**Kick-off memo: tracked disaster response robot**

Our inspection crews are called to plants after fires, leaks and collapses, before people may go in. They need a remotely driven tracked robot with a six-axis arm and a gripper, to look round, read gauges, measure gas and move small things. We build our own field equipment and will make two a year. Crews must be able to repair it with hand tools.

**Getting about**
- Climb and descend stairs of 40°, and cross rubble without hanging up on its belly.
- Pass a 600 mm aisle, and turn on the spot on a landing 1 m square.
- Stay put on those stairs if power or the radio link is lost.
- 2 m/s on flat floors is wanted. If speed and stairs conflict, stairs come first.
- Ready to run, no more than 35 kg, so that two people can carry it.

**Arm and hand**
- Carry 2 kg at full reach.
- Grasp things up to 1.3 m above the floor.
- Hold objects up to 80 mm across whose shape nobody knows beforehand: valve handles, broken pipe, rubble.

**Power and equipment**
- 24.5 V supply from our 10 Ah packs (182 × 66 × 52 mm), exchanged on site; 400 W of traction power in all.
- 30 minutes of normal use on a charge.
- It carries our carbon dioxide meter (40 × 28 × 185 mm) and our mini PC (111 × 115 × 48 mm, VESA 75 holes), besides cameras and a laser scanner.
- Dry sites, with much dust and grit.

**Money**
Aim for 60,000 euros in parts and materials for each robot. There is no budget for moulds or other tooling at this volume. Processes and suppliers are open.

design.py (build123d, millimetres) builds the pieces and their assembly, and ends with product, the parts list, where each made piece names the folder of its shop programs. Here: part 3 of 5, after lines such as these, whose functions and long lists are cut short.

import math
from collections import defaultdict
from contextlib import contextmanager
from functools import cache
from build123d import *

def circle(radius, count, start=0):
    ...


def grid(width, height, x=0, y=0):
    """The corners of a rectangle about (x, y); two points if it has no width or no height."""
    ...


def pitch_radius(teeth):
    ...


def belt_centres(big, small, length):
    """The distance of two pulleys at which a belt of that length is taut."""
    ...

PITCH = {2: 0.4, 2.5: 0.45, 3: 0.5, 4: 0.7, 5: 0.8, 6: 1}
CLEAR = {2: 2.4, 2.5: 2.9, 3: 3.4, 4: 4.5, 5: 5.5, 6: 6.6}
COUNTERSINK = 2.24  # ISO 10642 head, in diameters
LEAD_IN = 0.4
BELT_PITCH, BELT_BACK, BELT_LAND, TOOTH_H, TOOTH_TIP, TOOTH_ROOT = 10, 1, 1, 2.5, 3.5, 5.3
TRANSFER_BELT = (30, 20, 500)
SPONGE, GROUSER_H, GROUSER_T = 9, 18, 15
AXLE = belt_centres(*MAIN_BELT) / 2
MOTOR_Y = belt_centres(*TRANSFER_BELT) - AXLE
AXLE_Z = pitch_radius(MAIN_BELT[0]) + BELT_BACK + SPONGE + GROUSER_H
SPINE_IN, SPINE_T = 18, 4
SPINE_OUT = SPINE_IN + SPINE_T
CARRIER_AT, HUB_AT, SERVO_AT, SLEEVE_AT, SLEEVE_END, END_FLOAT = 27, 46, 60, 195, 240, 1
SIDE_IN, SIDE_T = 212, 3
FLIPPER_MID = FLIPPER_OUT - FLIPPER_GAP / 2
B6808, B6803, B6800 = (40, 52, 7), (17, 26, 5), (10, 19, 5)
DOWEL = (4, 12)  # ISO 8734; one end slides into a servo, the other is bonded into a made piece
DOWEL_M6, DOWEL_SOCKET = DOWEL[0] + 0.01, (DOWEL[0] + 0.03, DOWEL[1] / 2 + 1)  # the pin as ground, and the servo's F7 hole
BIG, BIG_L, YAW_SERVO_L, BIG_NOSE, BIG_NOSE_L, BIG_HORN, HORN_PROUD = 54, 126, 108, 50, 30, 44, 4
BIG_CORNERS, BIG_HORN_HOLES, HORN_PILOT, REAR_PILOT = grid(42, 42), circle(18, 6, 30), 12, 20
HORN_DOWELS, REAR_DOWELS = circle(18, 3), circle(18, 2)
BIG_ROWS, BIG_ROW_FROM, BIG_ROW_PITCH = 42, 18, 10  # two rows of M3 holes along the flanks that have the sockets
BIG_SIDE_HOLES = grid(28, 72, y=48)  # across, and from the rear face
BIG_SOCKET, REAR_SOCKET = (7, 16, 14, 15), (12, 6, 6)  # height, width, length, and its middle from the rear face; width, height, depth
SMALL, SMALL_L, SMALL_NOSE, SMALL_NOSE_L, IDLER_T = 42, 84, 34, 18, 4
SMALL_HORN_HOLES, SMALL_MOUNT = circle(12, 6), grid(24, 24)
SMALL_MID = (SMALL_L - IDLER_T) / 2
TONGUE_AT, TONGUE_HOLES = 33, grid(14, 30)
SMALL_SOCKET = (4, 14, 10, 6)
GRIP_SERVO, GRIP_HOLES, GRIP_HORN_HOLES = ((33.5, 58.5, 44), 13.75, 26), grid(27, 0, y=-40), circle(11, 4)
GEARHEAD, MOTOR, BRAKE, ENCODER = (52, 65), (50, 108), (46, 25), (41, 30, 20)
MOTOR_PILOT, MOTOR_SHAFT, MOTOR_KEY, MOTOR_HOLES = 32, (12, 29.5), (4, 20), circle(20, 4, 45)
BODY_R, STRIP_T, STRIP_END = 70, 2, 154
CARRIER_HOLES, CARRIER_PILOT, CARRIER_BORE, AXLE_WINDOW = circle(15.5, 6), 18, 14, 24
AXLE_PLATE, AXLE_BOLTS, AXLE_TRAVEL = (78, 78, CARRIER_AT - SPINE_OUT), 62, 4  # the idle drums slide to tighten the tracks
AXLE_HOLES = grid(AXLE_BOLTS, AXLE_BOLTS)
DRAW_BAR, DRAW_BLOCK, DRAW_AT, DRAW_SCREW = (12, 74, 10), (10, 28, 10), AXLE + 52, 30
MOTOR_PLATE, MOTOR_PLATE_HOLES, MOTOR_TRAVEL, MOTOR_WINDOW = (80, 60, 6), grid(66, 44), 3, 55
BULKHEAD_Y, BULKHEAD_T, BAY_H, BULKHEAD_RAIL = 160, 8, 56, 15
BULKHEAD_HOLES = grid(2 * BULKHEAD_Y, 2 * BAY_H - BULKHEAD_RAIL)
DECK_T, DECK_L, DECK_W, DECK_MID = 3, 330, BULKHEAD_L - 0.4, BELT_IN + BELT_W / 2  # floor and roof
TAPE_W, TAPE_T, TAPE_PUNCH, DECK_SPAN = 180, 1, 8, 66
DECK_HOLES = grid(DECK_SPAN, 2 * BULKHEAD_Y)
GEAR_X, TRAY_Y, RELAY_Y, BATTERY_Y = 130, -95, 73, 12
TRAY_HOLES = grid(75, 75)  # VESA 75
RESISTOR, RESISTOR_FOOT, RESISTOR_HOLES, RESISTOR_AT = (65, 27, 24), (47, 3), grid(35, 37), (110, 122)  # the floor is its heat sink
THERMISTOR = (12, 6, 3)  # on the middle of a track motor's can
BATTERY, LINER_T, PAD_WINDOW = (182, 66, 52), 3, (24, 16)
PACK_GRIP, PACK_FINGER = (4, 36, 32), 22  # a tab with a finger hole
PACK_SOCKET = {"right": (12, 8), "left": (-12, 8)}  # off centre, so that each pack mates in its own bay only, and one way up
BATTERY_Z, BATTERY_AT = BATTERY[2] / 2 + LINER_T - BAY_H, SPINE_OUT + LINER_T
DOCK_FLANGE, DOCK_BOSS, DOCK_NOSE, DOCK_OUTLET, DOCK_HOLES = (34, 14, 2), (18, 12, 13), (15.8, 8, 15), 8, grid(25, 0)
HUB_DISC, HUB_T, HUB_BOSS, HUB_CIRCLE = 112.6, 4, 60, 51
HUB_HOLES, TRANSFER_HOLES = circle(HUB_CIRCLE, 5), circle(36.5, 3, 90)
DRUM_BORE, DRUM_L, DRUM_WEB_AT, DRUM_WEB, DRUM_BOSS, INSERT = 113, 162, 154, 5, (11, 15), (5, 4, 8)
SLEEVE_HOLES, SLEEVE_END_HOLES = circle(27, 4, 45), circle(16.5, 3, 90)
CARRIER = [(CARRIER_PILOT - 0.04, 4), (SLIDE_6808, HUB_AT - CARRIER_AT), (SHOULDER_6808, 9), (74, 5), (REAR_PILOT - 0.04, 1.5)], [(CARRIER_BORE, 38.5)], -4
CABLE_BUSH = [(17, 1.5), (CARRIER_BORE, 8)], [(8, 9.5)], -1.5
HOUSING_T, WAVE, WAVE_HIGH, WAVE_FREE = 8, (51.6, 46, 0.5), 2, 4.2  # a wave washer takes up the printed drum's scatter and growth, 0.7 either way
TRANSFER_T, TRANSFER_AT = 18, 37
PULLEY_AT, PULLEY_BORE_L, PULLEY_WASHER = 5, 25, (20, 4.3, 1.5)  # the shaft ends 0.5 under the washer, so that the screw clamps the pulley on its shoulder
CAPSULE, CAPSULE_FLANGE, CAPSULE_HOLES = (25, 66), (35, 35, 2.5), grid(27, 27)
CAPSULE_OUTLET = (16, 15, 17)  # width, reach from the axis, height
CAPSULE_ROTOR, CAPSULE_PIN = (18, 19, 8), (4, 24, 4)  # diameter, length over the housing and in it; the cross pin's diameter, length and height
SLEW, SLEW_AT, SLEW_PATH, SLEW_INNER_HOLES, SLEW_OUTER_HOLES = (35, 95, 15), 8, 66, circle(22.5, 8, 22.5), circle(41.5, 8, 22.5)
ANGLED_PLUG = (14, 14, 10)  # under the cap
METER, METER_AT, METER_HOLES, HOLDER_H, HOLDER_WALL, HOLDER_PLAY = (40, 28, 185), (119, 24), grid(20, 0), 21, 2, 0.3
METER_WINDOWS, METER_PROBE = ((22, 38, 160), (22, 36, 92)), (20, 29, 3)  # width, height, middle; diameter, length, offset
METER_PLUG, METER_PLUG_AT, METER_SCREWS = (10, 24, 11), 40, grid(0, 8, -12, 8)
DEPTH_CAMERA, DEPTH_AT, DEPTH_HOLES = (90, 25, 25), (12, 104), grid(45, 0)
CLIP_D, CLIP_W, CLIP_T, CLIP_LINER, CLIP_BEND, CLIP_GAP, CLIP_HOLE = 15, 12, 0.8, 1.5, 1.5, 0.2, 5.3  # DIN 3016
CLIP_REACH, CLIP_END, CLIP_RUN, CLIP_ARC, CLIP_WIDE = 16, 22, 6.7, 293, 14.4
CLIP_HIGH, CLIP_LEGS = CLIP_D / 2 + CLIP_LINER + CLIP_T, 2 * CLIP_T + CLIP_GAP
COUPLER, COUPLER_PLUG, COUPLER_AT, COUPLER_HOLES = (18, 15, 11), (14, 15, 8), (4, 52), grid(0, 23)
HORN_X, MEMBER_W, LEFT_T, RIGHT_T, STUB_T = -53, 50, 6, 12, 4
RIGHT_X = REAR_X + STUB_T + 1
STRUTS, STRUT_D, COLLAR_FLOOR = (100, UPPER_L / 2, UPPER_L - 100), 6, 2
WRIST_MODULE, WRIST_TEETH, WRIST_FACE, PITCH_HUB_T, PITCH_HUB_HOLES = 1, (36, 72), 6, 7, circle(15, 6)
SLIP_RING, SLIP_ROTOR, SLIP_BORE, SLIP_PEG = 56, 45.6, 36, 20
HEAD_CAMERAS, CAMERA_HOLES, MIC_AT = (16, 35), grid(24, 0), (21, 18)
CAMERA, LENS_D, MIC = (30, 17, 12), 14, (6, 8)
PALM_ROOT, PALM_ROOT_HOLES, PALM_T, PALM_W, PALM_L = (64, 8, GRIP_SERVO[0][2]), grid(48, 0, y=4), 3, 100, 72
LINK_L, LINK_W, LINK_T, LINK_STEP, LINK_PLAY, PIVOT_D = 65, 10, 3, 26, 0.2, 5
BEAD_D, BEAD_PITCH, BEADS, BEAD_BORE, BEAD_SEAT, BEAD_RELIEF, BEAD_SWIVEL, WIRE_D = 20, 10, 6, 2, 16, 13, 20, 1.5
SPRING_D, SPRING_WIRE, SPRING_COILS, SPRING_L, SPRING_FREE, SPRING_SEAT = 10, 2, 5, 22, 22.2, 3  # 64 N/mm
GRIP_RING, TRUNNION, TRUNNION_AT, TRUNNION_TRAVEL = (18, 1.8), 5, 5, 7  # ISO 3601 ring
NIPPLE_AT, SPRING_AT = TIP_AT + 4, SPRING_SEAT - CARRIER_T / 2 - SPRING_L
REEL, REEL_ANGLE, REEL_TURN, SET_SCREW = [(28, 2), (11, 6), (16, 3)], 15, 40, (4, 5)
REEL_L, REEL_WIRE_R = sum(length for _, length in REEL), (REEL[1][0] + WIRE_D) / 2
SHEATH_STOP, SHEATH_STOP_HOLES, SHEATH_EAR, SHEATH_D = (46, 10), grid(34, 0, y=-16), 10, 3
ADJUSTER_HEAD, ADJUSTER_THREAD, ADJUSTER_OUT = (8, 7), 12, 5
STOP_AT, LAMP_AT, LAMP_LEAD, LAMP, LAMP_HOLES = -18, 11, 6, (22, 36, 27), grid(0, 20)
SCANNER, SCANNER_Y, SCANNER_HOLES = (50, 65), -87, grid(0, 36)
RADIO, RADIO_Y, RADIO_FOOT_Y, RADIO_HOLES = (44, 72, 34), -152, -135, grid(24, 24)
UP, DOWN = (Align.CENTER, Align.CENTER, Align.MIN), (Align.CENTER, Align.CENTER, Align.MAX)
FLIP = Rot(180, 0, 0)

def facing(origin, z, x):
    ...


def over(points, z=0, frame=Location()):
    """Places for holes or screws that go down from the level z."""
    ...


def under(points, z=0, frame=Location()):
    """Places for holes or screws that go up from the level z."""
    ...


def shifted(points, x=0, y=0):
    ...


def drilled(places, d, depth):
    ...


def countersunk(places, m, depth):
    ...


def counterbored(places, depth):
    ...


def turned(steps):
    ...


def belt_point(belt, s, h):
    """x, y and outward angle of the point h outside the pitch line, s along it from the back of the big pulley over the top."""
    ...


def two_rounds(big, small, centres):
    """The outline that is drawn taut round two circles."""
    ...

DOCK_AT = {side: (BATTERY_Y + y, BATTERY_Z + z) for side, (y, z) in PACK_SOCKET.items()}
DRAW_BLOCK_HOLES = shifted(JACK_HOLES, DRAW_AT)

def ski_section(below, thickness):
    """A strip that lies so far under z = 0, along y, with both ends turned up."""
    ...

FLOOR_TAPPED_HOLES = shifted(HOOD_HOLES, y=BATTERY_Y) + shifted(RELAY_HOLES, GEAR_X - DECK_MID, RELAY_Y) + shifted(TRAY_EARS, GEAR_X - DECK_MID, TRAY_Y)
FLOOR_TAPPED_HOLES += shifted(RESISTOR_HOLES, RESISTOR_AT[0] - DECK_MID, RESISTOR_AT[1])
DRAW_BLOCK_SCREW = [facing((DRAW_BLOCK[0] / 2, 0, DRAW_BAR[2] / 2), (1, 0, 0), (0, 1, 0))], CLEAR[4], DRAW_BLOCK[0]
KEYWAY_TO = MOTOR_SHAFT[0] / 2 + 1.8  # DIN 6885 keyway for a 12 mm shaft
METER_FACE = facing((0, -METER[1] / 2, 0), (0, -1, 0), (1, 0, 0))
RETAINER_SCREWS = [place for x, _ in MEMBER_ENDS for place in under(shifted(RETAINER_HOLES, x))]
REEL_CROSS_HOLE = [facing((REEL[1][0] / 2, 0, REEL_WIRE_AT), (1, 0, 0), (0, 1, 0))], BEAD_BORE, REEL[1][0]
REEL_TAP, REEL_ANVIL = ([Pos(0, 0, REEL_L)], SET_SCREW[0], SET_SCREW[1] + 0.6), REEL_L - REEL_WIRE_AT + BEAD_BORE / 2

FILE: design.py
def make_reel():
    """The wire passes through the barrel, under a set screw. Its two halves leave in opposite ways, so that the servo bears their torque only."""
    with BuildPart() as reel:
        z = 0
        for d, length in REEL:
            with Locations((0, 0, z)):
                Cylinder(d / 2, length, align=UP)
            z += length
        drilled(under(GRIP_HORN_HOLES), CLEAR[2.5], REEL[0][1])
        drilled(*REEL_CROSS_HOLE)
        drilled(*REEL_TAP)
        drilled(REEL_TAP[0], SET_SCREW[0] - PITCH[SET_SCREW[0]], REEL_ANVIL)
    return reel.part


SHEATH_EARS = [facing((s * SHEATH_STOP[0] / 2, s * REEL_WIRE_R, SHEATH_STOP[1] / 2), (s, 0, 0), (0, 1, 0)) for s in (1, -1)]
SHEATH_EAR_TAPS, SHEATH_STOP_TAPS = (SHEATH_EARS, 5, 12), (under(SHEATH_STOP_HOLES), 3, SHEATH_STOP[1])


def make_sheath_stop():
    """Lies round the reel, with an adjuster for a Bowden sheath in each ear."""
    width, height = SHEATH_STOP
    with BuildPart() as stop:
        with BuildSketch() as outline:
            left, right = SHEATH_EAR / 2 - REEL_WIRE_R, SHEATH_EAR / 2 + REEL_WIRE_R
            Polygon((-width / 2, -width / 2), (width / 2, -width / 2), (width / 2, right), (width / 4, right), (width / 4, left), (-width / 2, left), align=None)
            fillet(outline.vertices().group_by(Axis.Y)[0], 7)
            Circle(REEL[0][0] / 2 + 1, mode=Mode.SUBTRACT)
        extrude(amount=height)
        drilled(*SHEATH_EAR_TAPS)
        drilled(*SHEATH_STOP_TAPS)
    return stop.part


# Bought parts

SCREW_KINDS = {"Cap": "ISO4762", "Button": "ISO7380", "Countersunk": "ISO10642", "Hexagon": "ISO4017"}
CAP_HEADS = {2: 3.8, 2.5: 4.5, 3: 5.5, 4: 7, 5: 8.5, 6: 10}
KEYS = {2: 1.5, 2.5: 2, 3: 2.5, 4: 3, 5: 4, 6: 5}
HEXAGON_HEADS = {5: (8, 3.5)}


@cache
def make_screw(kind, m, length):
    r, tip = m / 2, 0.12 * m
    head = {"Cap": [(r, 0), (CAP_HEADS[m] / 2, 0), (CAP_HEADS[m] / 2, 0.9 * m), (CAP_HEADS[m] / 2 - 0.09 * m, m)],
            "Button": [(r, 0), (1.9 * r - 0.45 * (m == 6), 0), (1.9 * r - 0.45 * (m == 6), 0.08 * m), (1.65 * r, 0.24 * m), (1.25 * r, 0.43 * m), (0.8 * r, 0.55 * m)],
            "Countersunk": [(r, r - COUNTERSINK * r), (COUNTERSINK * r, 0)]}[kind]
    with BuildPart() as screw:
        with BuildSketch(Plane.XZ):
            Polygon((0, -length), (r - tip, -length), (r, tip - length), *head, (0, head[-1][1]), align=None)
        revolve(axis=Axis.Z)
        with BuildSketch(Plane.XY.offset(head[-1][1])):
            RegularPolygon(KEYS[m] / 2 * (1 if kind == "Cap" else 0.8), 6, major_radius=False)
        extrude(amount=-(0.55 if kind == "Cap" else 0.38) * m, mode=Mode.SUBTRACT)
    return screw.part


def make_hexagon_screw(m, length):
    flats, height = HEXAGON_HEADS[m]
    with BuildPart() as screw:
        Cylinder(0.58 * flats, height, align=UP)
        chamfer(screw.edges().filter_by(GeomType.CIRCLE), 0.5)
        with BuildSketch():
            RegularPolygon(flats / 2, 6, major_radius=False)
        extrude(amount=height, mode=Mode.INTERSECT)
        Cylinder(m / 2, length, align=DOWN)
        chamfer(screw.edges().group_by(Axis.Z)[0], 0.12 * m)
    return screw.part


def make_dowel_pin():
    with BuildPart() as pin:
        Cylinder(DOWEL_M6 / 2, DOWEL[1], align=UP)
        chamfer(pin.edges().filter_by(GeomType.CIRCLE), LEAD_IN)
    return pin.part


def make_tapping_screw():
    with BuildPart() as screw:
        with BuildSketch(Plane.XZ):
            Polygon((0, -9.5), (0.3, -9.5), (1.45, -7.2), (1.45, 0), (2.75, 0), (2.75, 1.4), (1.8, 2.4), (0, 2.4), align=None)
        revolve(axis=Axis.Z)
        with Locations(Pos(0, 0, 2.4), Pos(0, 0, 2.4) * Rot(0, 0, 90)):
            Box(3, 0.7, 1.3, align=DOWN, mode=Mode.SUBTRACT)
    return screw.part


def make_ring(outside, bore, length, align=UP):
    """A washer, spacer, standoff, insert or microphone barrel."""
    with BuildPart() as ring:
        Cylinder(outside / 2, length, align=align)
        if bore:
            Cylinder(bore / 2, length, align=align, mode=Mode.SUBTRACT)
    return ring.part


WASHER_M3, WASHER_M4, WASHER_M5 = (7, 3.2, 0.5), (9, 4.3, 0.8), (10, 5.3, 1)  # ISO 7089
THIN_NUT_M4, THIN_NUT_M5 = (4, 7, 2), (5, 8, 2.5)  # ISO 4035
POST_M, POST_L, POST_AF = 3, 10, 5.5


def make_post_standoff():
    with BuildPart() as standoff:
        Cylinder(0.59 * POST_AF, POST_L, align=UP)
        chamfer(standoff.edges().filter_by(GeomType.CIRCLE), 0.08 * POST_AF)
        with BuildSketch():
            RegularPolygon(POST_AF / 2, 6, major_radius=False, rotation=30)
        extrude(amount=POST_L, mode=Mode.INTERSECT)
        drilled([FLIP], POST_M, POST_L)
    return standoff.part


def make_lock_nut(m, flats, height):
    with BuildPart() as nut:
        Cylinder(0.58 * flats, height, align=UP)
        chamfer(nut.edges().filter_by(GeomType.CIRCLE), 0.06 * flats)
        with BuildSketch():
            RegularPolygon(flats / 2, 6, major_radius=False)
        extrude(amount=height, mode=Mode.INTERSECT)
        drilled([FLIP], m, height)
    return nut.part


def make_set_screw():
    m, length = SET_SCREW
    with BuildPart() as screw:
        Cylinder(m / 2, length, align=DOWN)
        chamfer(screw.edges().group_by(Axis.Z)[0], 0.12 * m)
        with BuildSketch():
            RegularPolygon(m / 4, 6, major_radius=False)
        extrude(amount=-m / 2, mode=Mode.SUBTRACT)
    return screw.part


def make_wire_adjuster():
    """A hollow screw; the sheath ends in its head."""
    with BuildPart() as adjuster:
        Cylinder(ADJUSTER_HEAD[0] / 2, ADJUSTER_HEAD[1], align=UP)
        chamfer(adjuster.edges().filter_by(GeomType.CIRCLE), LEAD_IN)
        Cylinder(SHEATH_EAR_TAPS[1] / 2, ADJUSTER_THREAD, align=DOWN)
        drilled([Pos(0, 0, ADJUSTER_HEAD[1])], BEAD_BORE, ADJUSTER_HEAD[1] + ADJUSTER_THREAD)
        drilled([Pos(0, 0, ADJUSTER_HEAD[1])], SHEATH_D + 0.2, ADJUSTER_HEAD[1] - 2)
    return adjuster.part


def make_bearing_ring(size, outer):
    bore, outside, width = size
    parting = 0.68 * bore + 0.32 * outside
    with BuildPart() as ring:
        Cylinder((outside if outer else parting) / 2, width, align=UP)
        drilled([FLIP], parting + 0.4 if outer else bore, width)
        chamfer(ring.edges().filter_by(GeomType.CIRCLE).group_by(SortBy.RADIUS)[-outer], 0.3)
    return ring.part


def make_drum_bearing_ring(outer):
    """The balls, which hold the sliding ring against the wave washer, are drawn as a ridge on the inner one."""
    with BuildPart() as ring:
        add(make_bearing_ring(B6808, outer))
        with Locations((0, 0, B6808[2] / 2)):
            Torus(22.5, 1.8 if outer else 1.6, mode=Mode.SUBTRACT if outer else Mode.ADD)
    return ring.part


def make_roller_ring(size, path, outer):
    """A ring of a crossed roller bearing; the rollers are drawn as a ridge on the inner one."""
    r, ridge, middle, side = path / 2, 0.28 * size[2], size[2] / 2, 0.25 if outer else -0.25
    with BuildPart() as ring:
        with BuildSketch(Plane.XZ):
            track = [(r + side, 0), (r + side, middle - ridge), (r + side + ridge, middle), (r + side, middle + ridge), (r + side, size[2])]
            Polygon(*track, (size[outer] / 2, size[2]), (size[outer] / 2, 0), align=None)
        revolve(axis=Axis.Z)
        chamfer(ring.edges().filter_by(GeomType.CIRCLE).group_by(SortBy.RADIUS)[-outer], 0.04 * size[2])
    return ring.part


def make_yaw_bearing_ring(outer):
    with BuildPart() as ring:
        add(make_roller_ring(SLEW, SLEW_PATH, outer))
        if outer:
            counterbored(over(SLEW_OUTER_HOLES, SLEW[2]), SLEW[2])
        else:
            drilled(under(SLEW_INNER_HOLES), 4, SLEW[2])
    return ring.part


def make_wave_washer():
    """Three waves, at their working height."""
    wave, turns = (WAVE_HIGH - WAVE[2]) / 2, [math.radians(angle) for angle in range(0, 360, 10)]
    rims = [Edge.make_spline([(d / 2 * math.cos(a), d / 2 * math.sin(a), wave + wave * math.cos(3 * a)) for a in turns], periodic=True) for d in WAVE[:2]]
    with BuildPart() as washer:
        extrude(Face.make_surface_from_curves(*rims), amount=WAVE[2], dir=(0, 0, 1))
    return washer.part


def make_belt(belt, width, backing):
    tooth = [(-TOOTH_ROOT / 2, 0), (-TOOTH_TIP / 2, TOOTH_H), (TOOTH_TIP / 2, TOOTH_H), (TOOTH_ROOT / 2, 0)]
    inside = [belt_point(belt, s + u, -BELT_LAND - depth)[:2] for s in range(0, belt[2], BELT_PITCH) for u, depth in tooth]
    with BuildPart() as loop:
        with BuildSketch():
            add(two_rounds(*(pitch_radius(teeth) + BELT_BACK + backing for teeth in belt[:2]), belt_centres(*belt)))
            Polygon(*inside[::-1], align=None, mode=Mode.SUBTRACT)
        extrude(amount=width / 2, both=True)
    return loop.part


def make_slide_tape():
    """Stuck under a floor, and punched for the floor's screws."""
    with BuildPart() as tape:
        extrude(ski_section(DECK_T, TAPE_T), amount=TAPE_W / 2, both=True)
        drilled(over(DECK_HOLES + FLOOR_TAPPED_HOLES, -DECK_T), TAPE_PUNCH, TAPE_T)
    return tape.part


def sides(half, axis):
    """The two faces of a square servo across x or y, with y along the servo."""
    return [facing((s * half * (axis == "x"), s * half * (axis == "y"), 0), (s * (axis == "x"), s * (axis == "y"), 0), (-s * (axis == "y"), s * (axis == "x"), 0)) for s in (1, -1)]


def big_servo_taps(length):
    flanks = [place for face in sides(BIG / 2, "y") for place in over(BIG_SIDE_HOLES, 0, face)] if length == BIG_L else []
    row = [(0, z) for z in range(BIG_ROW_FROM, length - BIG_NOSE_L - 14, BIG_ROW_PITCH)]
    rows = [place for face in sides(BIG / 2, "x") for x, _ in grid(BIG_ROWS, 0) for place in over(shifted(row, x), 0, face)]
    return [(under(BIG_CORNERS) + over(BIG_CORNERS, length - BIG_NOSE_L), 4, 11), (flanks, 4, 9), (rows, 3, 5)]


def make_big_servo(length):
    """The rear face is z = 0. Both flanks have a socket with two ports, the rear a single one."""
    body = length - BIG_NOSE_L
    with BuildPart() as case:
        Box(BIG, BIG, body, align=UP)
        chamfer(case.edges().filter_by(Axis.Z), 3)
        Cylinder(BIG_NOSE / 2, length - HORN_PROUD, align=UP)
        for face in sides(BIG / 2, "x"):
            with Locations(face * Pos(0, BIG_SOCKET[3])):
                Box(BIG_SOCKET[1], BIG_SOCKET[2], BIG_SOCKET[0], align=UP)
        drilled([Pos(0, 0, length)], BIG_HORN + 0.2, 12)
        drilled([FLIP], REAR_PILOT, 2)
        drilled(under(REAR_DOWELS), *DOWEL_SOCKET)
        Box(*REAR_SOCKET, align=UP, mode=Mode.SUBTRACT)
        for holes in big_servo_taps(length):
            if holes[0]:
                drilled(*holes)
    return case.part


def make_angled_plug():
    """Sits in the socket on a servo's rear."""
    with BuildPart() as plug:
        Box(*ANGLED_PLUG, align=DOWN)
        fillet(plug.edges().group_by(Axis.Z)[0], 1)
        Box(*REAR_SOCKET, align=UP)
    return plug.part

BIG_HORN_TAPS = [(over(BIG_HORN_HOLES), 4, 9)]


def make_big_horn():
    with BuildPart() as horn:
        Cylinder(BIG_HORN / 2, 12, align=DOWN)
        Cylinder((HORN_PILOT - 0.04) / 2, 2, align=UP)
        drilled(*BIG_HORN_TAPS[0])
        drilled(over(HORN_DOWELS), *DOWEL_SOCKET)
    return horn.part


SMALL_TAPS = [([place for face in sides(SMALL / 2, "x") for place in over(shifted(SMALL_MOUNT, y=SMALL_MID), 0, face)], 3, 6),
              ([place for face in sides(SMALL / 2, "y") for place in over([(z, TONGUE_AT + x) for x, z in TONGUE_HOLES], 0, face)], 3, 6),
              (under(SMALL_MOUNT), 3, 6)]


def make_wrist_servo():
    with BuildPart() as case:
        Box(SMALL, SMALL, SMALL_L - SMALL_NOSE_L, align=UP)
        chamfer(case.edges().filter_by(Axis.Z), 2)
        Cylinder(SMALL_NOSE / 2, SMALL_L - HORN_PROUD, align=UP)
        with Locations(*[face * Pos(0, SMALL_SOCKET[3]) for face in sides(SMALL / 2, "y")]):
            Box(SMALL_SOCKET[1], SMALL_SOCKET[2], SMALL_SOCKET[0], align=UP)
        drilled([Pos(0, 0, SMALL_L)], SMALL_NOSE - 2.8, 10)
        drilled([FLIP], 14.1, 5)
        for holes in SMALL_TAPS:
            drilled(*holes)
    return case.part


SMALL_HORN_TAPS, IDLER_TAPS = [(over(SMALL_HORN_HOLES), 3, 7)], [(over(SMALL_HORN_HOLES), 3, IDLER_T - 0.3)]


def make_wrist_horn():
    with BuildPart() as horn:
        Cylinder((SMALL_NOSE - 3) / 2, 10, align=DOWN)
        drilled(*SMALL_HORN_TAPS[0])
    return horn.part


def make_wrist_idler():
    with BuildPart() as idler:
        Cylinder((SMALL_NOSE - 3) / 2, IDLER_T - 0.3, align=DOWN)
        Cylinder(7, IDLER_T + 5, align=DOWN)
        drilled(*IDLER_TAPS[0])
    return idler.part


HAND_HORN_PROUD = PALM_T + LINK_PLAY
HAND_SERVO_TAPS, HAND_HORN_TAPS = [(over(GRIP_HOLES, -HAND_HORN_PROUD) + under(GRIP_HOLES, -HAND_HORN_PROUD - GRIP_SERVO[0][2]), 2.5, 4)], [(over(GRIP_HORN_HOLES), 2.5, 6)]


def make_hand_servo():
    """The horn's face is z = 0."""
    size, axis, horn = GRIP_SERVO
    with BuildPart() as case:
        with Locations((0, axis - size[1] / 2, -HAND_HORN_PROUD)):
            Box(*size, align=DOWN)
        chamfer(case.edges().filter_by(Axis.Z), 1)
        drilled([Location()], horn + 0.2, 8)
        drilled(under([(0, 0)], -HAND_HORN_PROUD - size[2]), 8, 4)
        drilled(*HAND_SERVO_TAPS[0])
    return case.part


def make_hand_horn():
    with BuildPart() as horn:
        Cylinder(GRIP_SERVO[2] / 2, 8, align=DOWN)
        drilled(*HAND_HORN_TAPS[0])
    return horn.part


GEARMOTOR_TAPS, MOTOR_SHAFT_TAPS = [(over(MOTOR_HOLES), 5, 8)], [([Pos(0, 0, MOTOR_SHAFT[1])], 4, 10)]
GEARMOTOR_L = GEARHEAD[1] + MOTOR[1] + BRAKE[1] + ENCODER[2]


def make_gearmotor():
    with BuildPart() as motor:
        Cylinder(GEARHEAD[0] / 2, GEARHEAD[1], align=DOWN)
        Cylinder(MOTOR[0] / 2, GEARHEAD[1] + MOTOR[1], align=DOWN)
        Cylinder(BRAKE[0] / 2, GEARMOTOR_L - ENCODER[2], align=DOWN)
        with Locations((0, 0, -GEARMOTOR_L)):
            Box(*ENCODER, align=UP)
        Cylinder((MOTOR_PILOT - 0.04) / 2, 4, align=UP)
        drilled([Pos(0, 0, 4)], 15.1, 16)
        drilled(*GEARMOTOR_TAPS[0])
    return motor.part


def make_gearmotor_shaft():
    with BuildPart() as shaft:
        with Locations((0, 0, PULLEY_AT)):
            Cylinder(7.5, 17, align=DOWN)
        Cylinder((MOTOR_SHAFT[0] - 0.02) / 2, MOTOR_SHAFT[1], align=UP)
        with Locations((KEYWAY_TO - 0.3, 0, 7)):
            Box(MOTOR_KEY[0], MOTOR_KEY[0] - 0.02, MOTOR_KEY[1], align=(Align.MAX, Align.CENTER, Align.MIN))
        drilled(*MOTOR_SHAFT_TAPS[0])
    return shaft.part


SLIP_TAB = sides(SMALL / 2, "x")[1]
SLIP_HOLES = [(x, z) for x, z in shifted(SMALL_MOUNT, y=SMALL_MID) if z > SMALL_MID]


def make_slip_ring_stator():
    """In the roll servo's coordinates; a tab holds it to the servo's underside."""
    start = SMALL_L - SMALL_NOSE_L
    with BuildPart() as stator:
        with Locations((0, 0, start)):
            Cylinder(SLIP_RING / 2, SMALL_NOSE_L - HORN_PROUD, align=UP)
        with Locations(SLIP_TAB * Pos(0, start - 9)):
            Box(32, 20, 2, align=UP)
        drilled(under([(0, 0)], start), SMALL_NOSE + 0.4, SMALL_NOSE_L)
        drilled(under([(0, 0)], start + 2), SLIP_ROTOR + 0.2, SMALL_NOSE_L)
        drilled(over(SLIP_HOLES, 2, SLIP_TAB), CLEAR[3], 2)
    return stator.part


def make_slip_ring_rotor():
    with BuildPart() as rotor:
        Cylinder(SLIP_ROTOR / 2, SMALL_NOSE_L - 2, align=DOWN)
        drilled([Location()], SLIP_BORE, SMALL_NOSE_L)
        with Locations((-SLIP_PEG, 0)):
            Cylinder(1.6, 5, align=UP)  # the peg by which the palm turns it
    return rotor.part


def make_yaw_slip_ring():
    """Its flange's face is z = 0; the three cables leave by a potted outlet toward -y."""
    with BuildPart() as stator:
        Cylinder(CAPSULE[0] / 2, CAPSULE[1], align=UP)
        chamfer(stator.edges().group_by(Axis.Z)[-1], 2 * LEAD_IN)
        Box(*CAPSULE_OUTLET, align=(Align.CENTER, Align.MAX, Align.MIN))
        with BuildSketch():
            RectangleRounded(*CAPSULE_FLANGE[:2], 3)
        extrude(amount=-CAPSULE_FLANGE[2])
        countersunk(under(CAPSULE_HOLES, -CAPSULE_FLANGE[2]), 3, CAPSULE_FLANGE[2])
        drilled([Pos(0, 0, CAPSULE[1])], CAPSULE_ROTOR[0] + 0.2, CAPSULE_ROTOR[2])
    return stator.part


def make_yaw_slip_ring_rotor():
    """The housing's top is z = 0; the three cables leave its end."""
    d, proud, sunk = CAPSULE_ROTOR
    with BuildPart() as rotor:
        with Locations((0, 0, proud)):
            Cylinder(d / 2, proud + sunk, align=DOWN)
        chamfer(rotor.edges().group_by(Axis.Z)[-1], 2 * LEAD_IN)
        with Locations((0, 0, CAPSULE_PIN[2])):
            Cylinder(CAPSULE_PIN[0] / 2, CAPSULE_PIN[1], rotation=(0, 90, 0))
    return rotor.part


SOCKET, XT60_SOCKET = (12, 5, 4), (16, 8.2, 4)


def sockets(ats, size=SOCKET):
    with Locations(*ats):
        Box(*size, align=DOWN, mode=Mode.SUBTRACT)


def make_box_unit(size, taps, radius=3):
    """A cased unit that stands on z = 0."""
    with BuildPart() as unit:
        with BuildSketch():
            RectangleRounded(size[0], size[1], radius)
        extrude(amount=size[2])
        fillet(unit.edges().group_by(Axis.Z)[-1], radius / 2)
        for holes in taps:
            drilled(*holes)
    return unit.part


def make_eared_unit(size, holes, ports, port=SOCKET):
    """A cased unit with a flange for two screws, and sockets on top."""
    with BuildPart() as unit:
        with BuildSketch():
            RectangleRounded(max(size[0], 2 * holes[1][0] + 10), max(size[1], 2 * holes[1][1] + 10), 3)
        extrude(amount=3)
        with BuildSketch():
            RectangleRounded(size[0], size[1], 3)
        extrude(amount=size[2])
        drilled(under(holes), CLEAR[3], 3)
        if ports:
            sockets(over(ports, size[2]), port)
    return unit.part


def make_brake_resistor():
    with BuildPart() as resistor:
        Box(*RESISTOR, align=UP)
        with Locations(*[(0, y, RESISTOR[2]) for y in range(-10, 11, 4)]):
            Box(RESISTOR[0], 2, 2, align=DOWN, mode=Mode.SUBTRACT)
        Box(RESISTOR[0], *RESISTOR_FOOT, align=UP)
        drilled(under(RESISTOR_HOLES), CLEAR[3], RESISTOR_FOOT[1])
    return resistor.part


def make_thermistor():
    """Its shoe lies on a can whose axis is x."""
    with BuildPart() as sensor:
        with Locations((0, 0, MOTOR[0] / 2 + THERMISTOR[2])):
            Box(*THERMISTOR[:2], 2 * THERMISTOR[2], align=DOWN)
        Cylinder(MOTOR[0] / 2, THERMISTOR[0], rotation=(0, 90, 0), mode=Mode.SUBTRACT)
    return sensor.part


COUPLER_FACE = facing((COUPLER[0] / 2, 0, COUPLER[2] / 2), (1, 0, 0), (0, 1, 0))


def make_turret_plug():
    with BuildPart() as plug:
        with BuildSketch():
            RectangleRounded(*COUPLER_PLUG[1:], 2)
        extrude(amount=COUPLER_PLUG[0])
        fillet(plug.edges().group_by(Axis.Z)[-1], 0.4)
    return plug.part


def make_cable_clip():
    """The band of a P-clip: the bundle runs along y, the screw stands at +x."""
    r, bend, upper = CLIP_HIGH - CLIP_T / 2, CLIP_BEND + CLIP_T / 2, CLIP_LEGS - CLIP_T / 2
    fall = math.degrees(math.asin((CLIP_HIGH - upper - bend) / (r + bend)))
    knee = (r + bend) * math.cos(math.radians(fall))
    with BuildPart() as band:
        with BuildLine(Plane.XZ) as path:
            Line((CLIP_END, CLIP_T / 2), (0, CLIP_T / 2))
            CenterArc((0, CLIP_HIGH), r, -90, -270 - fall)
            CenterArc((knee, upper + bend), bend, 180 - fall, 90 + fall)
            Line((knee, upper), (CLIP_END, upper))
        with BuildSketch(Plane((CLIP_END, 0, CLIP_T / 2), x_dir=(0, 1, 0), z_dir=(-1, 0, 0))):
            Rectangle(CLIP_W, CLIP_T)
        sweep(path=path.line)
        drilled(under([(CLIP_REACH, 0)]), CLIP_HOLE, CLIP_LEGS)
        fillet(band.edges().filter_by(Axis.Z).group_by(Axis.X)[-1], 0.4 * CLIP_W)
    return band.part


def make_clip_liner():
    """A rubber channel that grips the band's edges."""
    with BuildPart() as liner:
        with BuildSketch(Plane.YZ) as channel:
            with Locations((0, CLIP_LINER / 2)):
                Rectangle(CLIP_WIDE, 2 * CLIP_T + CLIP_LINER)
            with Locations((0, CLIP_T / 2)):
                Rectangle(CLIP_W + 0.1, CLIP_T + 0.1, mode=Mode.SUBTRACT)
            with Locations((0, -0.5)):
                Rectangle(CLIP_W - 4, 1.2, mode=Mode.SUBTRACT)
        extrude(amount=CLIP_RUN)
        revolve(channel.sketch, axis=Axis((0, 0, CLIP_HIGH), (0, 1, 0)), revolution_arc=CLIP_ARC)
        split(bisect_by=Plane.XY)
    return liner.part


COMPUTER, CONTACTOR, CONVERTER, IMU = (111, 115, 48), (50, 26, 45), (50, 26, 20), (24, 26, 12)
COMPUTER_PORTS = {name: (-40, -27 + 10 * k) for k, name in enumerate(("turret", "front camera", "radio", "scanner", "rear camera", "servos"))}
COMPUTER_PORTS |= {"inertial unit": (-30, 47), "drivers": (-12, 47), "stop": (6, 47), "watchdog": (24, 47)}
CONVERTER_PORTS, CONTACTOR_PORTS = [(-17, 8), (-10, 0)], grid(30, 0)
COMPUTER_TAPS, DEPTH_TAPS = [(under(TRAY_HOLES), 3, 6)], [(under(DEPTH_HOLES), 3, 6)]
CAMERA_TAPS, LAMP_TAPS, METER_TAPS = [(over(CAMERA_HOLES), 2, 5)], [(under(LAMP_HOLES), 3, 7)], [(under(METER_HOLES), 3, 7), (over(METER_SCREWS, 0, METER_FACE), 3, 7)]
SCANNER_TAPS, RADIO_TAPS = [(under(SCANNER_HOLES), 3, 6)], [(under(shifted(RADIO_HOLES, y=RADIO_FOOT_Y - RADIO_Y)), 3, 6)]


COMPUTER_INLET = (45, 23)  # across, and height


def make_pack(side):
    """Its socket faces the spine, its grip the hatch."""
    end, top = BATTERY[0] / 2, BATTERY[2]
    with BuildPart() as pack:
        add(make_box_unit(BATTERY, []))
        with BuildSketch(Plane.YZ.offset(end)):
            with Locations((0, top + PACK_GRIP[2] - PACK_GRIP[1] / 2)):
                Circle(PACK_GRIP[1] / 2)
                Rectangle(PACK_GRIP[1], PACK_GRIP[1] / 2, align=(Align.CENTER, Align.MAX))
                Circle(PACK_FINGER / 2, mode=Mode.SUBTRACT)
        extrude(amount=-PACK_GRIP[0])
        across, up = PACK_SOCKET[side]
        sockets([facing((-end, across, top / 2 + up), (-1, 0, 0), (0, 1, 0))], (*XT60_SOCKET[:2], DOCK_NOSE[2] - SPINE_T - LINER_T))
    return pack.part


def make_battery_connector():
    """Its flange lies on z = 0; a pack that slides in meets its nose."""
    with BuildPart() as connector:
        Box(*DOCK_FLANGE, align=DOWN)
        Box(*DOCK_BOSS, align=DOWN)
        Box(*DOCK_NOSE, align=UP)
        chamfer(connector.edges().group_by(Axis.Z)[-1], 1)
        drilled(over(DOCK_HOLES), CLEAR[3], DOCK_FLANGE[2])
    return connector.part


def make_computer():
    with BuildPart() as computer:
        add(make_box_unit(COMPUTER, COMPUTER_TAPS, 8))
        sockets(over(COMPUTER_PORTS.values(), COMPUTER[2]) + [facing((-COMPUTER[0] / 2, *COMPUTER_INLET), (-1, 0, 0), (0, 1, 0))])
        with Locations((16, -6, COMPUTER[2])):
            with GridLocations(0, 7, 1, 11):
                Box(56, 3, 2, align=DOWN, mode=Mode.SUBTRACT)  # fan grille
    return computer.part


def make_camera():
    with BuildPart() as camera:
        Box(*CAMERA, align=DOWN)
        Cylinder(LENS_D / 2, 10, align=UP)
        fillet(camera.edges().group_by(Axis.Z)[-1], 5)
        drilled(*CAMERA_TAPS[0])
    return camera.part


def make_scanner():
    with BuildPart() as scanner:
        Box(2 * SPINE_OUT, SCANNER[0], 13, align=UP)
        with BuildSketch(Plane.XY.offset(13)):
            RectangleRounded(SCANNER[0], SCANNER[0], 6)
        extrude(amount=22)
        with Locations((0, 0, 35)):
            Cone(21, 19, 20, align=UP)
        with BuildSketch(Plane.XY.offset(SCANNER[1] - 10)):
            RectangleRounded(SCANNER[0] - 3, SCANNER[0] - 3, 12)
        extrude(amount=10)
        fillet(scanner.edges().group_by(Axis.Z)[-1], 3)
        drilled(*SCANNER_TAPS[0])
    return scanner.part


def make_radio():
    with BuildPart() as radio:
        with Locations((0, 0, 2)):
            add(make_box_unit((RADIO[0], RADIO[1], RADIO[2] - 2), [], 5))
        with Locations((0, RADIO_FOOT_Y - RADIO_Y)):
            Box(34, 34, 2, align=UP)
        drilled(*RADIO_TAPS[0])
    return radio.part


LAMP_FACE = facing((LAMP[0] / 2, 0, LAMP[2] / 2), (1, 0, 0), (0, 1, 0))


def make_lamp():
    with BuildPart() as lamp:
        add(make_box_unit(LAMP, LAMP_TAPS))
        with BuildSketch(Plane(LAMP_FACE)):
            RectangleRounded(24, 18, 5)
        extrude(amount=-3, mode=Mode.SUBTRACT)
    return lamp.part


def make_lamp_reflector():
    with BuildPart() as reflector:
        with BuildSketch():
            RectangleRounded(24, 18, 5)
        extrude(amount=-3)
        Cone(3, 7.5, 2.5, align=DOWN, mode=Mode.SUBTRACT)
    return reflector.part


def make_gas_meter():
    with BuildPart() as meter:
        with BuildSketch():
            RectangleRounded(METER[0], METER[1], 4)
        extrude(amount=METER[2] - 20)
        with BuildSketch(Plane.XY.offset(METER[2] - 20)):
            RectangleRounded(METER[0] - 8, METER[1], 4)
        extrude(amount=20)
        with Locations((METER_PROBE[2], 0, METER[2])):
            Cylinder(METER_PROBE[0] / 2, METER_PROBE[1], align=UP)
        fillet(meter.edges().group_by(Axis.Z)[-1], 4)
        with BuildSketch(Plane(METER_FACE)):
            for width, height, z in METER_WINDOWS:
                with Locations((0, z)):
                    RectangleRounded(width, height, 3)
        extrude(amount=-1, mode=Mode.SUBTRACT)
        for taps in METER_TAPS:
            drilled(*taps)
    return meter.part


def make_meter_window(width, height):
    with BuildPart() as window:
        with BuildSketch():
            RectangleRounded(width, height, 3)
        extrude(amount=-1)
    return window.part


def make_meter_plug():
    with BuildPart() as plug:
        with BuildSketch():
            RectangleRounded(METER_PLUG[0], METER_PLUG[1], 2)
        extrude(amount=METER_PLUG[2])
        fillet(plug.edges().group_by(Axis.Z)[-1], 1)
    return plug.part


BUTTON_BARREL, BUTTON_THREAD_L, BUTTON_HEAD, BUTTON_CAP, BUTTON_TRAVEL, BUTTON_NUT = 12, 12, (14, 1.5), (9, 2.8), 1.5, (14, 3, -STRIP_T - 3)
BUTTON_DEPTH, BUTTON_TAB, BUTTON_TABS = 18, (0.5, 2.2, 5), grid(5, 0)


def make_button_body():
    """The panel's face is z = 0."""
    with BuildPart() as body:
        Cylinder(BUTTON_HEAD[0] / 2, BUTTON_HEAD[1], align=UP)
        chamfer(body.edges().sort_by(Axis.Z)[-1], 0.8)
        Cylinder(BUTTON_BARREL / 2, BUTTON_THREAD_L, align=DOWN)
        Cylinder(BUTTON_BARREL / 2 - 1, BUTTON_DEPTH, align=DOWN)
        with Locations(*over(BUTTON_TABS, -BUTTON_DEPTH)):
            Box(*BUTTON_TAB, align=DOWN)
        drilled([Pos(0, 0, BUTTON_HEAD[1])], BUTTON_CAP[0] + 0.2, 2.6 + BUTTON_TRAVEL)
    return body.part


def make_button_cap():
    with BuildPart() as cap:
        with Locations((0, 0, BUTTON_HEAD[1] - 2.5)):
            Cylinder(BUTTON_CAP[0] / 2, BUTTON_CAP[1], align=UP)
        fillet(cap.edges().sort_by(Axis.Z)[-1], 0.25)
    return cap.part


def make_panel_nut(thread, flats, height, z):
    with BuildPart() as nut:
        with BuildSketch(Plane.XY.offset(z)):
            RegularPolygon(flats / 2, 6, major_radius=False)
            Circle(thread / 2 + 0.04, mode=Mode.SUBTRACT)
        extrude(amount=height)
    return nut.part


CHARGE_THREAD, CHARGE_FRONT, CHARGE_FLANGE, CHARGE_BACK, CHARGE_BORE, CHARGE_NUT = 16, 11.5, (19, 2.5), 7.5, 13.2, (18, 2, STRIP_T)  # GX16
CHARGE_PINS, CHARGE_PIN, CHARGE_CUP = circle(3.8, 4, 45), (1.5, 21.5), 4.5


def make_charge_socket():
    """The panel's back lies on its flange, at z = 0."""
    with BuildPart() as socket:
        Cylinder(CHARGE_THREAD / 2, CHARGE_FRONT, align=UP)
        chamfer(socket.edges().sort_by(Axis.Z)[-1], LEAD_IN)
        Cylinder(CHARGE_FLANGE[0] / 2, CHARGE_FLANGE[1], align=DOWN)
        Cylinder(CHARGE_THREAD / 2, CHARGE_BACK, align=DOWN)
        drilled([Pos(0, 0, CHARGE_FRONT)], CHARGE_BORE, CHARGE_FRONT - 1)
        with Locations((0, CHARGE_BORE / 2, CHARGE_FRONT)):
            Box(2.2, 1.2, CHARGE_FRONT - 1, align=DOWN, mode=Mode.SUBTRACT)  # for the plug's key
        with Locations(*over(CHARGE_PINS, -CHARGE_BACK - CHARGE_CUP)):
            Cylinder(CHARGE_PIN[0] / 2, CHARGE_PIN[1], align=UP)
    return socket.part


STOP_D, STOP_THREAD_L, STOP_COLLAR, STOP_NUT = 16, 9.5, (20, 5), (20, 4)  # IEC 60947-5-1 panel hole of 16 mm
STOP_HEAD, STOP_RISE, STOP_TRAVEL, STOP_STEM, STOP_PANEL = (30, 14), 27, 4, 13.1, 2
STOP_COUPLING, STOP_BLOCK, STOP_DEEP, STOP_TAB = (20, 20, 6), (8.8, 17.8), 28, (2.8, 0.5, 6)
STOP_TABS = grid(STOP_BLOCK[0], 13.4)


def make_stop_body():
    """The panel's face is z = 0."""
    with BuildPart() as body:
        Cylinder(STOP_COLLAR[0] / 2, STOP_COLLAR[1], align=UP)
        fillet(body.edges().group_by(Axis.Z)[-1], 1.2)
        Cylinder(STOP_D / 2, STOP_THREAD_L, align=DOWN)
        drilled([Pos(0, 0, STOP_COLLAR[1])], STOP_STEM + 0.3, STOP_TRAVEL + 1)
    return body.part


def make_stop_head():
    with BuildPart() as head:
        with Locations((0, 0, STOP_RISE)):
            Cylinder(STOP_HEAD[0] / 2, STOP_HEAD[1], align=DOWN)
        fillet(head.edges().group_by(Axis.Z)[-1], STOP_HEAD[1] / 2)
        fillet(head.edges().group_by(Axis.Z)[0], 1.5)
        with Locations((0, 0, STOP_COLLAR[1] - 0.8)):
            Cylinder(STOP_STEM / 2, STOP_HEAD[1], align=UP)
        with BuildSketch(Plane.XY.offset(STOP_RISE)):  # arrows that show the way to turn
            for angle in (0, 120, 240):
                SlotArc(CenterArc((0, 0), 5.7, angle, 60), 1)
                with PolarLocations(5.7, 1, angle):
                    RegularPolygon(2.1, 3, rotation=30)
        extrude(amount=-0.7, mode=Mode.SUBTRACT)
    return head.part


def make_stop_nut():
    with BuildPart() as nut:
        with Locations((0, 0, -STOP_PANEL)):
            Cylinder(STOP_NUT[0] / 2, STOP_NUT[1], align=DOWN)
        drilled(over(circle(STOP_NUT[0] / 2, 12), -STOP_PANEL), 2, STOP_NUT[1])
        drilled(over([(0, 0)], -STOP_PANEL), STOP_D, STOP_NUT[1])
    return nut.part


def make_stop_contacts():
    """A coupling on the body's end carries two contact blocks with solder tabs."""
    with BuildPart() as contacts:
        with Locations((0, 0, -STOP_THREAD_L)):
            Box(*STOP_COUPLING, align=DOWN)
        fillet(contacts.edges().filter_by(Axis.Z), 2)
        with Locations(*over(grid(STOP_BLOCK[0], 0), -STOP_THREAD_L)):
            Box(STOP_BLOCK[0] - 0.3, STOP_BLOCK[1], STOP_DEEP - STOP_THREAD_L, align=DOWN)
        with Locations(*over(STOP_TABS, -STOP_DEEP)):
            Box(*STOP_TAB, align=DOWN)
    return contacts.part


def make_grip_ring():
    with BuildPart() as ring:
        Torus(sum(GRIP_RING) / 2, GRIP_RING[1] / 2)
    return ring.part


def make_cable_bush():
    with BuildPart() as bush:
        revolve(turned(CABLE_BUSH), axis=Axis.Z)
    return bush.part


def make_finger_wire():
    """A nipple at the tip, and behind the spring the ferrule of its sheath."""
    with BuildPart() as wire:
        with Locations((0, 0, SPRING_AT)):
            Cylinder(WIRE_D / 2, NIPPLE_AT - SPRING_AT, align=UP)
            Cylinder(SPRING_D / 2, 4, align=DOWN)
            Cylinder(SPRING_D / 2 - SPRING_WIRE - 0.1, 4, align=UP)
        with Locations((0, 0, NIPPLE_AT)):
            Cylinder(2, 4, align=UP)
    return wire.part


LEFT_CABLE, RIGHT_CABLE = (HORN_X + 6, -12), (RIGHT_X + RIGHT_T + 3.3, -17)
LEAD_TIES, TIE_W = (183, 342), 3.6
LOOP_TIE, LOOP_AHEAD, LOOP_FROM, LOOP_TO, LOOP_END = 140, 48, 70, 84, 126  # the elbow's cable hangs in a free loop ahead of the upper arm, up to its lowest tie
LOOP_LEAD, LOOP_TURN = 16, 10  # straight out of the turret's socket, then forward
RIGHT_TIES = [z + 9 for z in STRUTS]
LEFT_TIES = [LOOP_TIE, *RIGHT_TIES[1:]]  # the top one goes round the splice
JUNCTION, JUNCTION_Z = (12, 20, 22), 422  # set low, so that the elbow servo's lead has room to flex
ELBOW_LOOP, ELBOW_LEAD, ELBOW_BEND = 36, 28, 4.5  # the elbow servo's lead: its reach from the socket and from the splice, and its bends in diameters
JUNCTION_CORE, JUNCTION_PORT, JUNCTION_FORK = (8, 16, 8), (15, 7.6), 3.5
FEED_D = 7  # cable with two cores of 2 mm2 and a data pair


def make_cable_junction():
    """Lies on z = 0; one cable comes in below, and two leave side by side above."""
    with BuildPart() as junction:
        add(make_box_unit(JUNCTION[::-1], [], 2))
        with Locations((0, 0, JUNCTION[0] / 2)):
            Box(*JUNCTION_CORE, mode=Mode.SUBTRACT)
            Box(JUNCTION[2], *JUNCTION_PORT, mode=Mode.SUBTRACT)
    return junction.part


def make_junction_contacts():
    with BuildPart() as contacts:
        with Locations((0, 0, JUNCTION[0] / 2)):
            Box(*JUNCTION_CORE)
    return contacts.part


def make_lead_tie():
    """Round one cable, along z."""
    with BuildPart() as tie:
        Cylinder(FEED_D / 2 + 1, TIE_W)
        with Locations((FEED_D / 2, 0)):
            Box(5, 5, 4.5, align=(Align.MIN, Align.CENTER, Align.CENTER))
        Cylinder(FEED_D / 2, 5, mode=Mode.SUBTRACT)
    return tie.part


def make_cable_tie(back, face, cable, size=(FEED_D + 0.6, 6)):
    """Drawn tight round a member that lies between x = back and face, and the cable or splice on that face."""
    edge, far = MEMBER_W / 2, cable[0] + math.copysign(size[0] / 2, face - back)
    inside = [(back, -edge), (face, -edge), (far, cable[1] - size[1] / 2), (far, cable[1] + size[1] / 2), (face, edge), (back, edge)]
    with BuildPart() as tie:
        with BuildSketch():
            Polygon(*inside, align=None)
            offset(amount=1, kind=Kind.INTERSECTION)
            with Locations(((back + face) / 2, -edge)):
                Rectangle(5, 4.5, align=(Align.CENTER, Align.MAX))
            Polygon(*inside, align=None, mode=Mode.SUBTRACT)
        extrude(amount=TIE_W / 2, both=True)
    return tie.part


# The build: every copy's place, body and step

places, bodies, joins, joints, couples, loops, drives, cables = defaultdict(list), {"frame": []}, [], [], [], [], [], []
steps, screw_sizes, pulleys, gearmotors = [[]], {}, {}, {}


def along(frame, x, y, z):
    return (frame * Pos(x, y, z)).position - frame.position


def rounded(vector):
    return [round(v, 5) for v in vector]


def place(piece, at, body="frame"):
    places[piece].append(at)
    bodies.setdefault(body, []).append(name := f"{piece}-{len(places[piece])}")
    return name


def step(names, way=None, travel=60, **words):
    steps[-1].append({"put": names, **({"from": rounded(way), "travel": travel} if way else {}), **words})
    return names


def put(piece, at, body="frame", way=None, travel=60, **words):
    return step([place(piece, at, body)], way, travel, **words)[0]


def put_all(piece, ats, body="frame", way=None, travel=60):
    return step([place(piece, at, body) for at in ats], way, travel)


def put_unit(parts, way=None, travel=60):
    return step([place(*part) for part in parts], way, travel)


@contextmanager
def group(name, way=None, travel=60):
    steps.append([])
    yield
    inside = steps.pop()
    steps[-1].append({"group": name, "steps": inside})
    step([f"@{name}"], way, travel)


def screws(kind, m, length, ats, body="frame", aside=None):
    """Screws go in along their own axes, after coming from aside if need be; those that point the same way share a step."""
    screw_sizes[name := f"{kind} screw M{m}x{length}"] = kind, m, length
    batches = defaultdict(list)
    for at in ats:
        batches[tuple(round(v, 3) + 0 for v in along(at, 0, 0, 1))].append(at)
    for batch in batches.values():
        names, way = [place(name, at, body) for at in batch], along(batch[0], 0, 0, 1)
        if aside:
            step(names, path=[rounded(way * (length + 2)), rounded(aside)])
        else:
            step(names, way, length + 2)


def bearing(size, at, inner_body, outer_body, way):
    return put_unit([(f"Bearing {size} inner ring", at, inner_body), (f"Bearing {size} outer ring", at, outer_body)], way, 30)


def hinge(body, on, at, axis, **words):
    joints.append({"name": body, "type": "hinge", "on": on, "moves": body, "at": rounded(at.position), "axis": rounded(axis), **words})


def dowels(points, face, body):
    """Pins that stand in a servo's face, on the floors of their holes; these are waxed, so that the servo comes off again."""
    return put_all("Dowel pin", over(points, -DOWEL_SOCKET[1], face), body, along(face, 0, 0, 1), DOWEL[1])


def bond(pins, seat):
    """Slow, high-strength retaining compound with activator fills the holes of the copy seat round the pins, and cures with the servo's screws tight."""
    joins.extend([pin, seat, "glue"] for pin in pins)


def drive(joint, by, rated, peak, rpm, brake=False):
    drives.append({"joint": joint, "by": by, "rated": rated, "peak": peak, "speed": round(rpm * 6), "brake": brake})


def cable_clip(at, body, aside=None):
    up, screw = along(at, 0, 0, 1), at * Pos(CLIP_REACH, 0, CLIP_LEGS)
    put_unit([("Cable clip", at, body), ("Cable clip liner", at, body)], up, 30)
    put("Washer", screw, body, up, 12)
    screws("Button", 5, 8, [screw * Pos(0, 0, WASHER_M5[2])], body, aside)

def glue_grousers(piece, belt_copy, belt, frame, pairs, phase, body, width=0):
    """Each pair meets back to back on the straight runs; on a pulley its halves part, and bed into the sponge."""
    for half in (-1, 1):
        for k in range(pairs):
            s = phase + k * belt[2] / pairs + half * GROUSER_T / 2
            curved = abs(belt_point(belt, s - 6, 0)[2] - belt_point(belt, s + 6, 0)[2]) > 0.01
            x, y, angle = belt_point(belt, s, BELT_BACK + SPONGE - 0.5 * curved)
            seat = frame * Pos(x, y) * Rot(0, 0, angle - 90)
            at = seat * Pos(0, 0, -width / 2) * Rot(0, -90, 0) if width else seat * Rot(0, 90 - 90 * half, 0)
            joins.append([put(piece, at, body, along(seat, 0, 1, 0), 25), belt_copy, "glue"])


X, Y, Z = Vector(1, 0, 0), Vector(0, 1, 0), Vector(0, 0, 1)
BODY = Pos(0, 0, AXLE_Z)
LEVEL = {"right": BODY, "left": BODY * Rot(0, 0, 180)}
UPRIGHT = {side: level * facing((0, 0, 0), (1, 0, 0), (0, 1, 0)) for side, level in LEVEL.items()}
CORNERS = {"right": ("right rear", "right front"), "left": ("left front", "left rear")}  # the driven one first
FLIPPERS = [f"{corner} flipper" for corners in CORNERS.values() for corner in corners]
MAIN_PHASE, SUB_PHASE = {"right": 36, "left": 4}, {"right rear": 1, "right front": 30, "left front": 40, "left rear": 45}
HORN_AT = SERVO_AT + BIG_L
SERVO_200W, SERVO_100W, SERVO_20W = (44.7, 65, 29), (25.3, 38, 29), (5.1, 7.5, 29)  # rated and peak N m, rpm
GRIP_RATING = 3, 9.2, 34  # of both hand servos: a third of their stall torque, and all of it
PITCH_RATIO = WRIST_TEETH[1] / WRIST_TEETH[0]
PITCH_RATING = *[round(0.97 * PITCH_RATIO * torque, 1) for torque in SERVO_20W[:2]], SERVO_20W[2] / PITCH_RATIO
BATTERY_VOLTS, RATED_AMPS, PEAK_AMPS, TORQUE_PER_AMP = 24.5, 10.5, 20, 0.0385  # track motors; the driver sets the peak
MOTOR_RPM, GEARHEAD_RATIO, EFFICIENCY = 5700, 26, 0.8
THERMISTOR_X = GEARHEAD[1] + MOTOR[1] / 2 + MOTOR_PLATE[2] - SPINE_IN


def build_drum_module(corner, axle, driven):
    drum, flipper, out = f"{corner} drum", f"{corner} flipper", along(axle, 0, 0, 1)
    with group(f"{corner} module", out):
        servo = put_unit([("Servo 200 W", axle * Pos(0, 0, SERVO_AT)), ("Servo 200 W horn", axle * Pos(0, 0, HORN_AT), flipper)])
        pins = dowels(REAR_DOWELS, axle * Pos(0, 0, SERVO_AT) * FLIP, "frame")
        carrier = put("Servo carrier", axle * Pos(0, 0, CARRIER_AT), way=-out)  # the servo's lead is drawn through it and plugged in first
        bond(pins, carrier)
        screws("Cap", 4, 12, under(BIG_CORNERS, SERVO_AT - 5, axle))
        pins = dowels(HORN_DOWELS, axle * Pos(0, 0, HORN_AT), flipper)
        bond(pins, put("Swing shaft", axle * Pos(0, 0, HORN_AT), flipper, out))
        screws("Cap", 4, 10, over(BIG_HORN_HOLES, HORN_AT + 4, axle), flipper)
        with group(f"{corner} hub", -out):
            hub = put("Inner hub", axle * Pos(0, 0, HUB_AT), drum)
            inner, outer = bearing(6808, axle * Pos(0, 0, HUB_AT - B6808[2]), "frame", drum, -out)
            joins.append([outer, hub, "press"])
            if driven:
                pulleys[corner, "transfer"] = put("Transfer pulley", axle * Pos(0, 0, HUB_AT - TRANSFER_T), drum, -out)
                screws("Countersunk", 4, 16, over(TRANSFER_HOLES, HUB_AT + HUB_T, axle), drum)
        put("Neck spacer", axle * Pos(0, 0, CARRIER_AT), way=-out)
        with group(f"{corner} shell", out, 220):
            sleeve = put("Drum sleeve", axle * Pos(0, 0, SLEEVE_AT), drum)
            for z, way in ((SLEEVE_AT, -out), (SLEEVE_END - B6803[2], out)):
                inner, outer = bearing(6803, axle * Pos(0, 0, z), flipper, drum, way)
                joins.append([outer, sleeve, "press"])
            pulleys[corner, "drum"] = put("Drum", axle * Pos(0, 0, HUB_AT), drum, out, 200)
            for insert in put_all("Threaded insert", under(HUB_HOLES, HUB_AT + HUB_T, axle), drum, -out, 20):
                joins.append([insert, pulleys[corner, "drum"], "press"])  # knurled, and melted in hot
            screws("Button", 4, 10, over(SLEEVE_HOLES, HUB_AT + DRUM_WEB_AT + DRUM_WEB, axle), drum)
            inner, outer = bearing(6808, axle * Pos(0, 0, SIDE_IN), drum, "frame", out)
            joins.append([inner, sleeve, "press"])
        screws("Countersunk", 4, 12, under(HUB_HOLES, HUB_AT, axle), drum)
        put("Axle plate", axle * Pos(0, 0, SPINE_OUT), way=-out)
        screws("Countersunk", 5, 16, under(CARRIER_HOLES, SPINE_OUT, axle))
        joins.append([put("Cable bush", axle * Pos(0, 0, CARRIER_AT + CARRIER[2]), way=-out, travel=20), carrier, "glue"])
    if not driven:
        put("Draw bar", axle * Pos(AXLE_BOLTS / 2, 0, SPINE_IN) * FLIP, way=-out)
    for points, bar in ((AXLE_HOLES[:2], 0), (AXLE_HOLES[2:], 0 if driven else DRAW_BAR[2])):  # a spanner reaches them through the spine's open end
        put_all("Washer", under(points, SPINE_IN - bar, axle), way=-out, travel=12)
        screws("Hexagon", 5, 10 + bar, under(points, SPINE_IN - bar - 1, axle))
    hinge(drum, "frame", axle * Pos(0, 0, DECK_MID), -X)
    hinge(flipper, "frame", axle * Pos(0, 0, FLIPPER_MID), out if driven else -out)
    drive(flipper, servo, *SERVO_200W)


def build_half(side):
    upright, level, (driven, idle) = UPRIGHT[side], LEVEL[side], CORNERS[side]
    out, motor, rotor = along(upright, 0, 0, 1), upright * Pos(MOTOR_Y, 0, SPINE_IN - MOTOR_PLATE[2]), f"{side} motor"
    plate = put(f"{side.capitalize()} spine plate", upright * Pos(0, 0, SPINE_IN))
    dock, draw = upright * Pos(*DOCK_AT[side], SPINE_IN), upright * Pos(DRAW_AT, 0, SPINE_IN) * FLIP
    pad = upright * Pos(BATTERY_Y, BATTERY_Z, SPINE_OUT)
    joins.append([put("End pad", pad if side == "right" else pad * Pos(0, 0, LINER_T) * Rot(0, 180, 0), way=out), plate, "glue"])
    put("Battery connector", dock, way=-out)
    screws("Button", 3, 6, under(DOCK_HOLES, -DOCK_FLANGE[2], dock))
    put("Draw block", draw, way=-out)
    screws("Countersunk", 4, 12, over(DRAW_BLOCK_HOLES, SPINE_OUT, upright))
    build_drum_module(driven, upright * Pos(-AXLE, 0), True)
    build_drum_module(idle, upright * Pos(AXLE, 0), False)
    screws("Cap", 4, DRAW_SCREW, [draw * DRAW_BLOCK_SCREW[0][0]])
    with group(f"{side} gearmotor", -out):
        gearmotor = put_unit([("Gearmotor", motor), ("Gearmotor shaft", motor, rotor)])
        gearmotors[side] = gearmotor[0]
        put("Motor plate", motor, way=out)
        screws("Button", 5, 12, over(MOTOR_HOLES, MOTOR_PLATE[2], motor))
    screws("Button", 5, 10, over(MOTOR_PLATE_HOLES, MOTOR_PLATE[2] + SPINE_T, motor))
    pinion = put("Motor pulley", motor * Pos(0, 0, PULLEY_AT), rotor, out)
    put("Large washer", motor * Pos(0, 0, PULLEY_AT + PULLEY_BORE_L), rotor, out)
    screws("Cap", 4, 10, [motor * Pos(0, 0, PULLEY_AT + PULLEY_BORE_L + PULLEY_WASHER[2])], rotor)
    belt = put("Transfer belt", upright * Pos(-AXLE, 0, TRANSFER_AT), in_place="wound")  # endless, and looped over the drum
    for y in (-BULKHEAD_Y, BULKHEAD_Y):
        frame = level * facing((SPINE_OUT, y, 0), (0, y, 0), (1, 0, 0))
        with group(f"{side} bulkhead at the {'driven' if y < 0 else 'idle'} end", out, 240):
            bulkhead = put("Bulkhead", frame)
            joins.append([put("Belt wall" if y < 0 else "Dust wall", frame * Pos(0, 0, BULKHEAD_T / 2), way=along(frame, 0, 0, 1)), bulkhead, "glue"])
    screws("Cap", 4, 14, under(BULKHEAD_HOLES, SPINE_IN, upright))
    hinge(rotor, "frame", motor * Pos(0, 0, 15), -X)
    couples.append({"follows": rotor, "drive": f"{driven} drum", "between": [pinion, pulleys[driven, "transfer"]], "belt": belt})
    ratio = GEARHEAD_RATIO * TRANSFER_BELT[0] / TRANSFER_BELT[1]
    drive(f"{driven} drum", gearmotor, *[round(amps * TORQUE_PER_AMP * ratio * EFFICIENCY, 1) for amps in (RATED_AMPS, PEAK_AMPS)], MOTOR_RPM / ratio, brake=True)
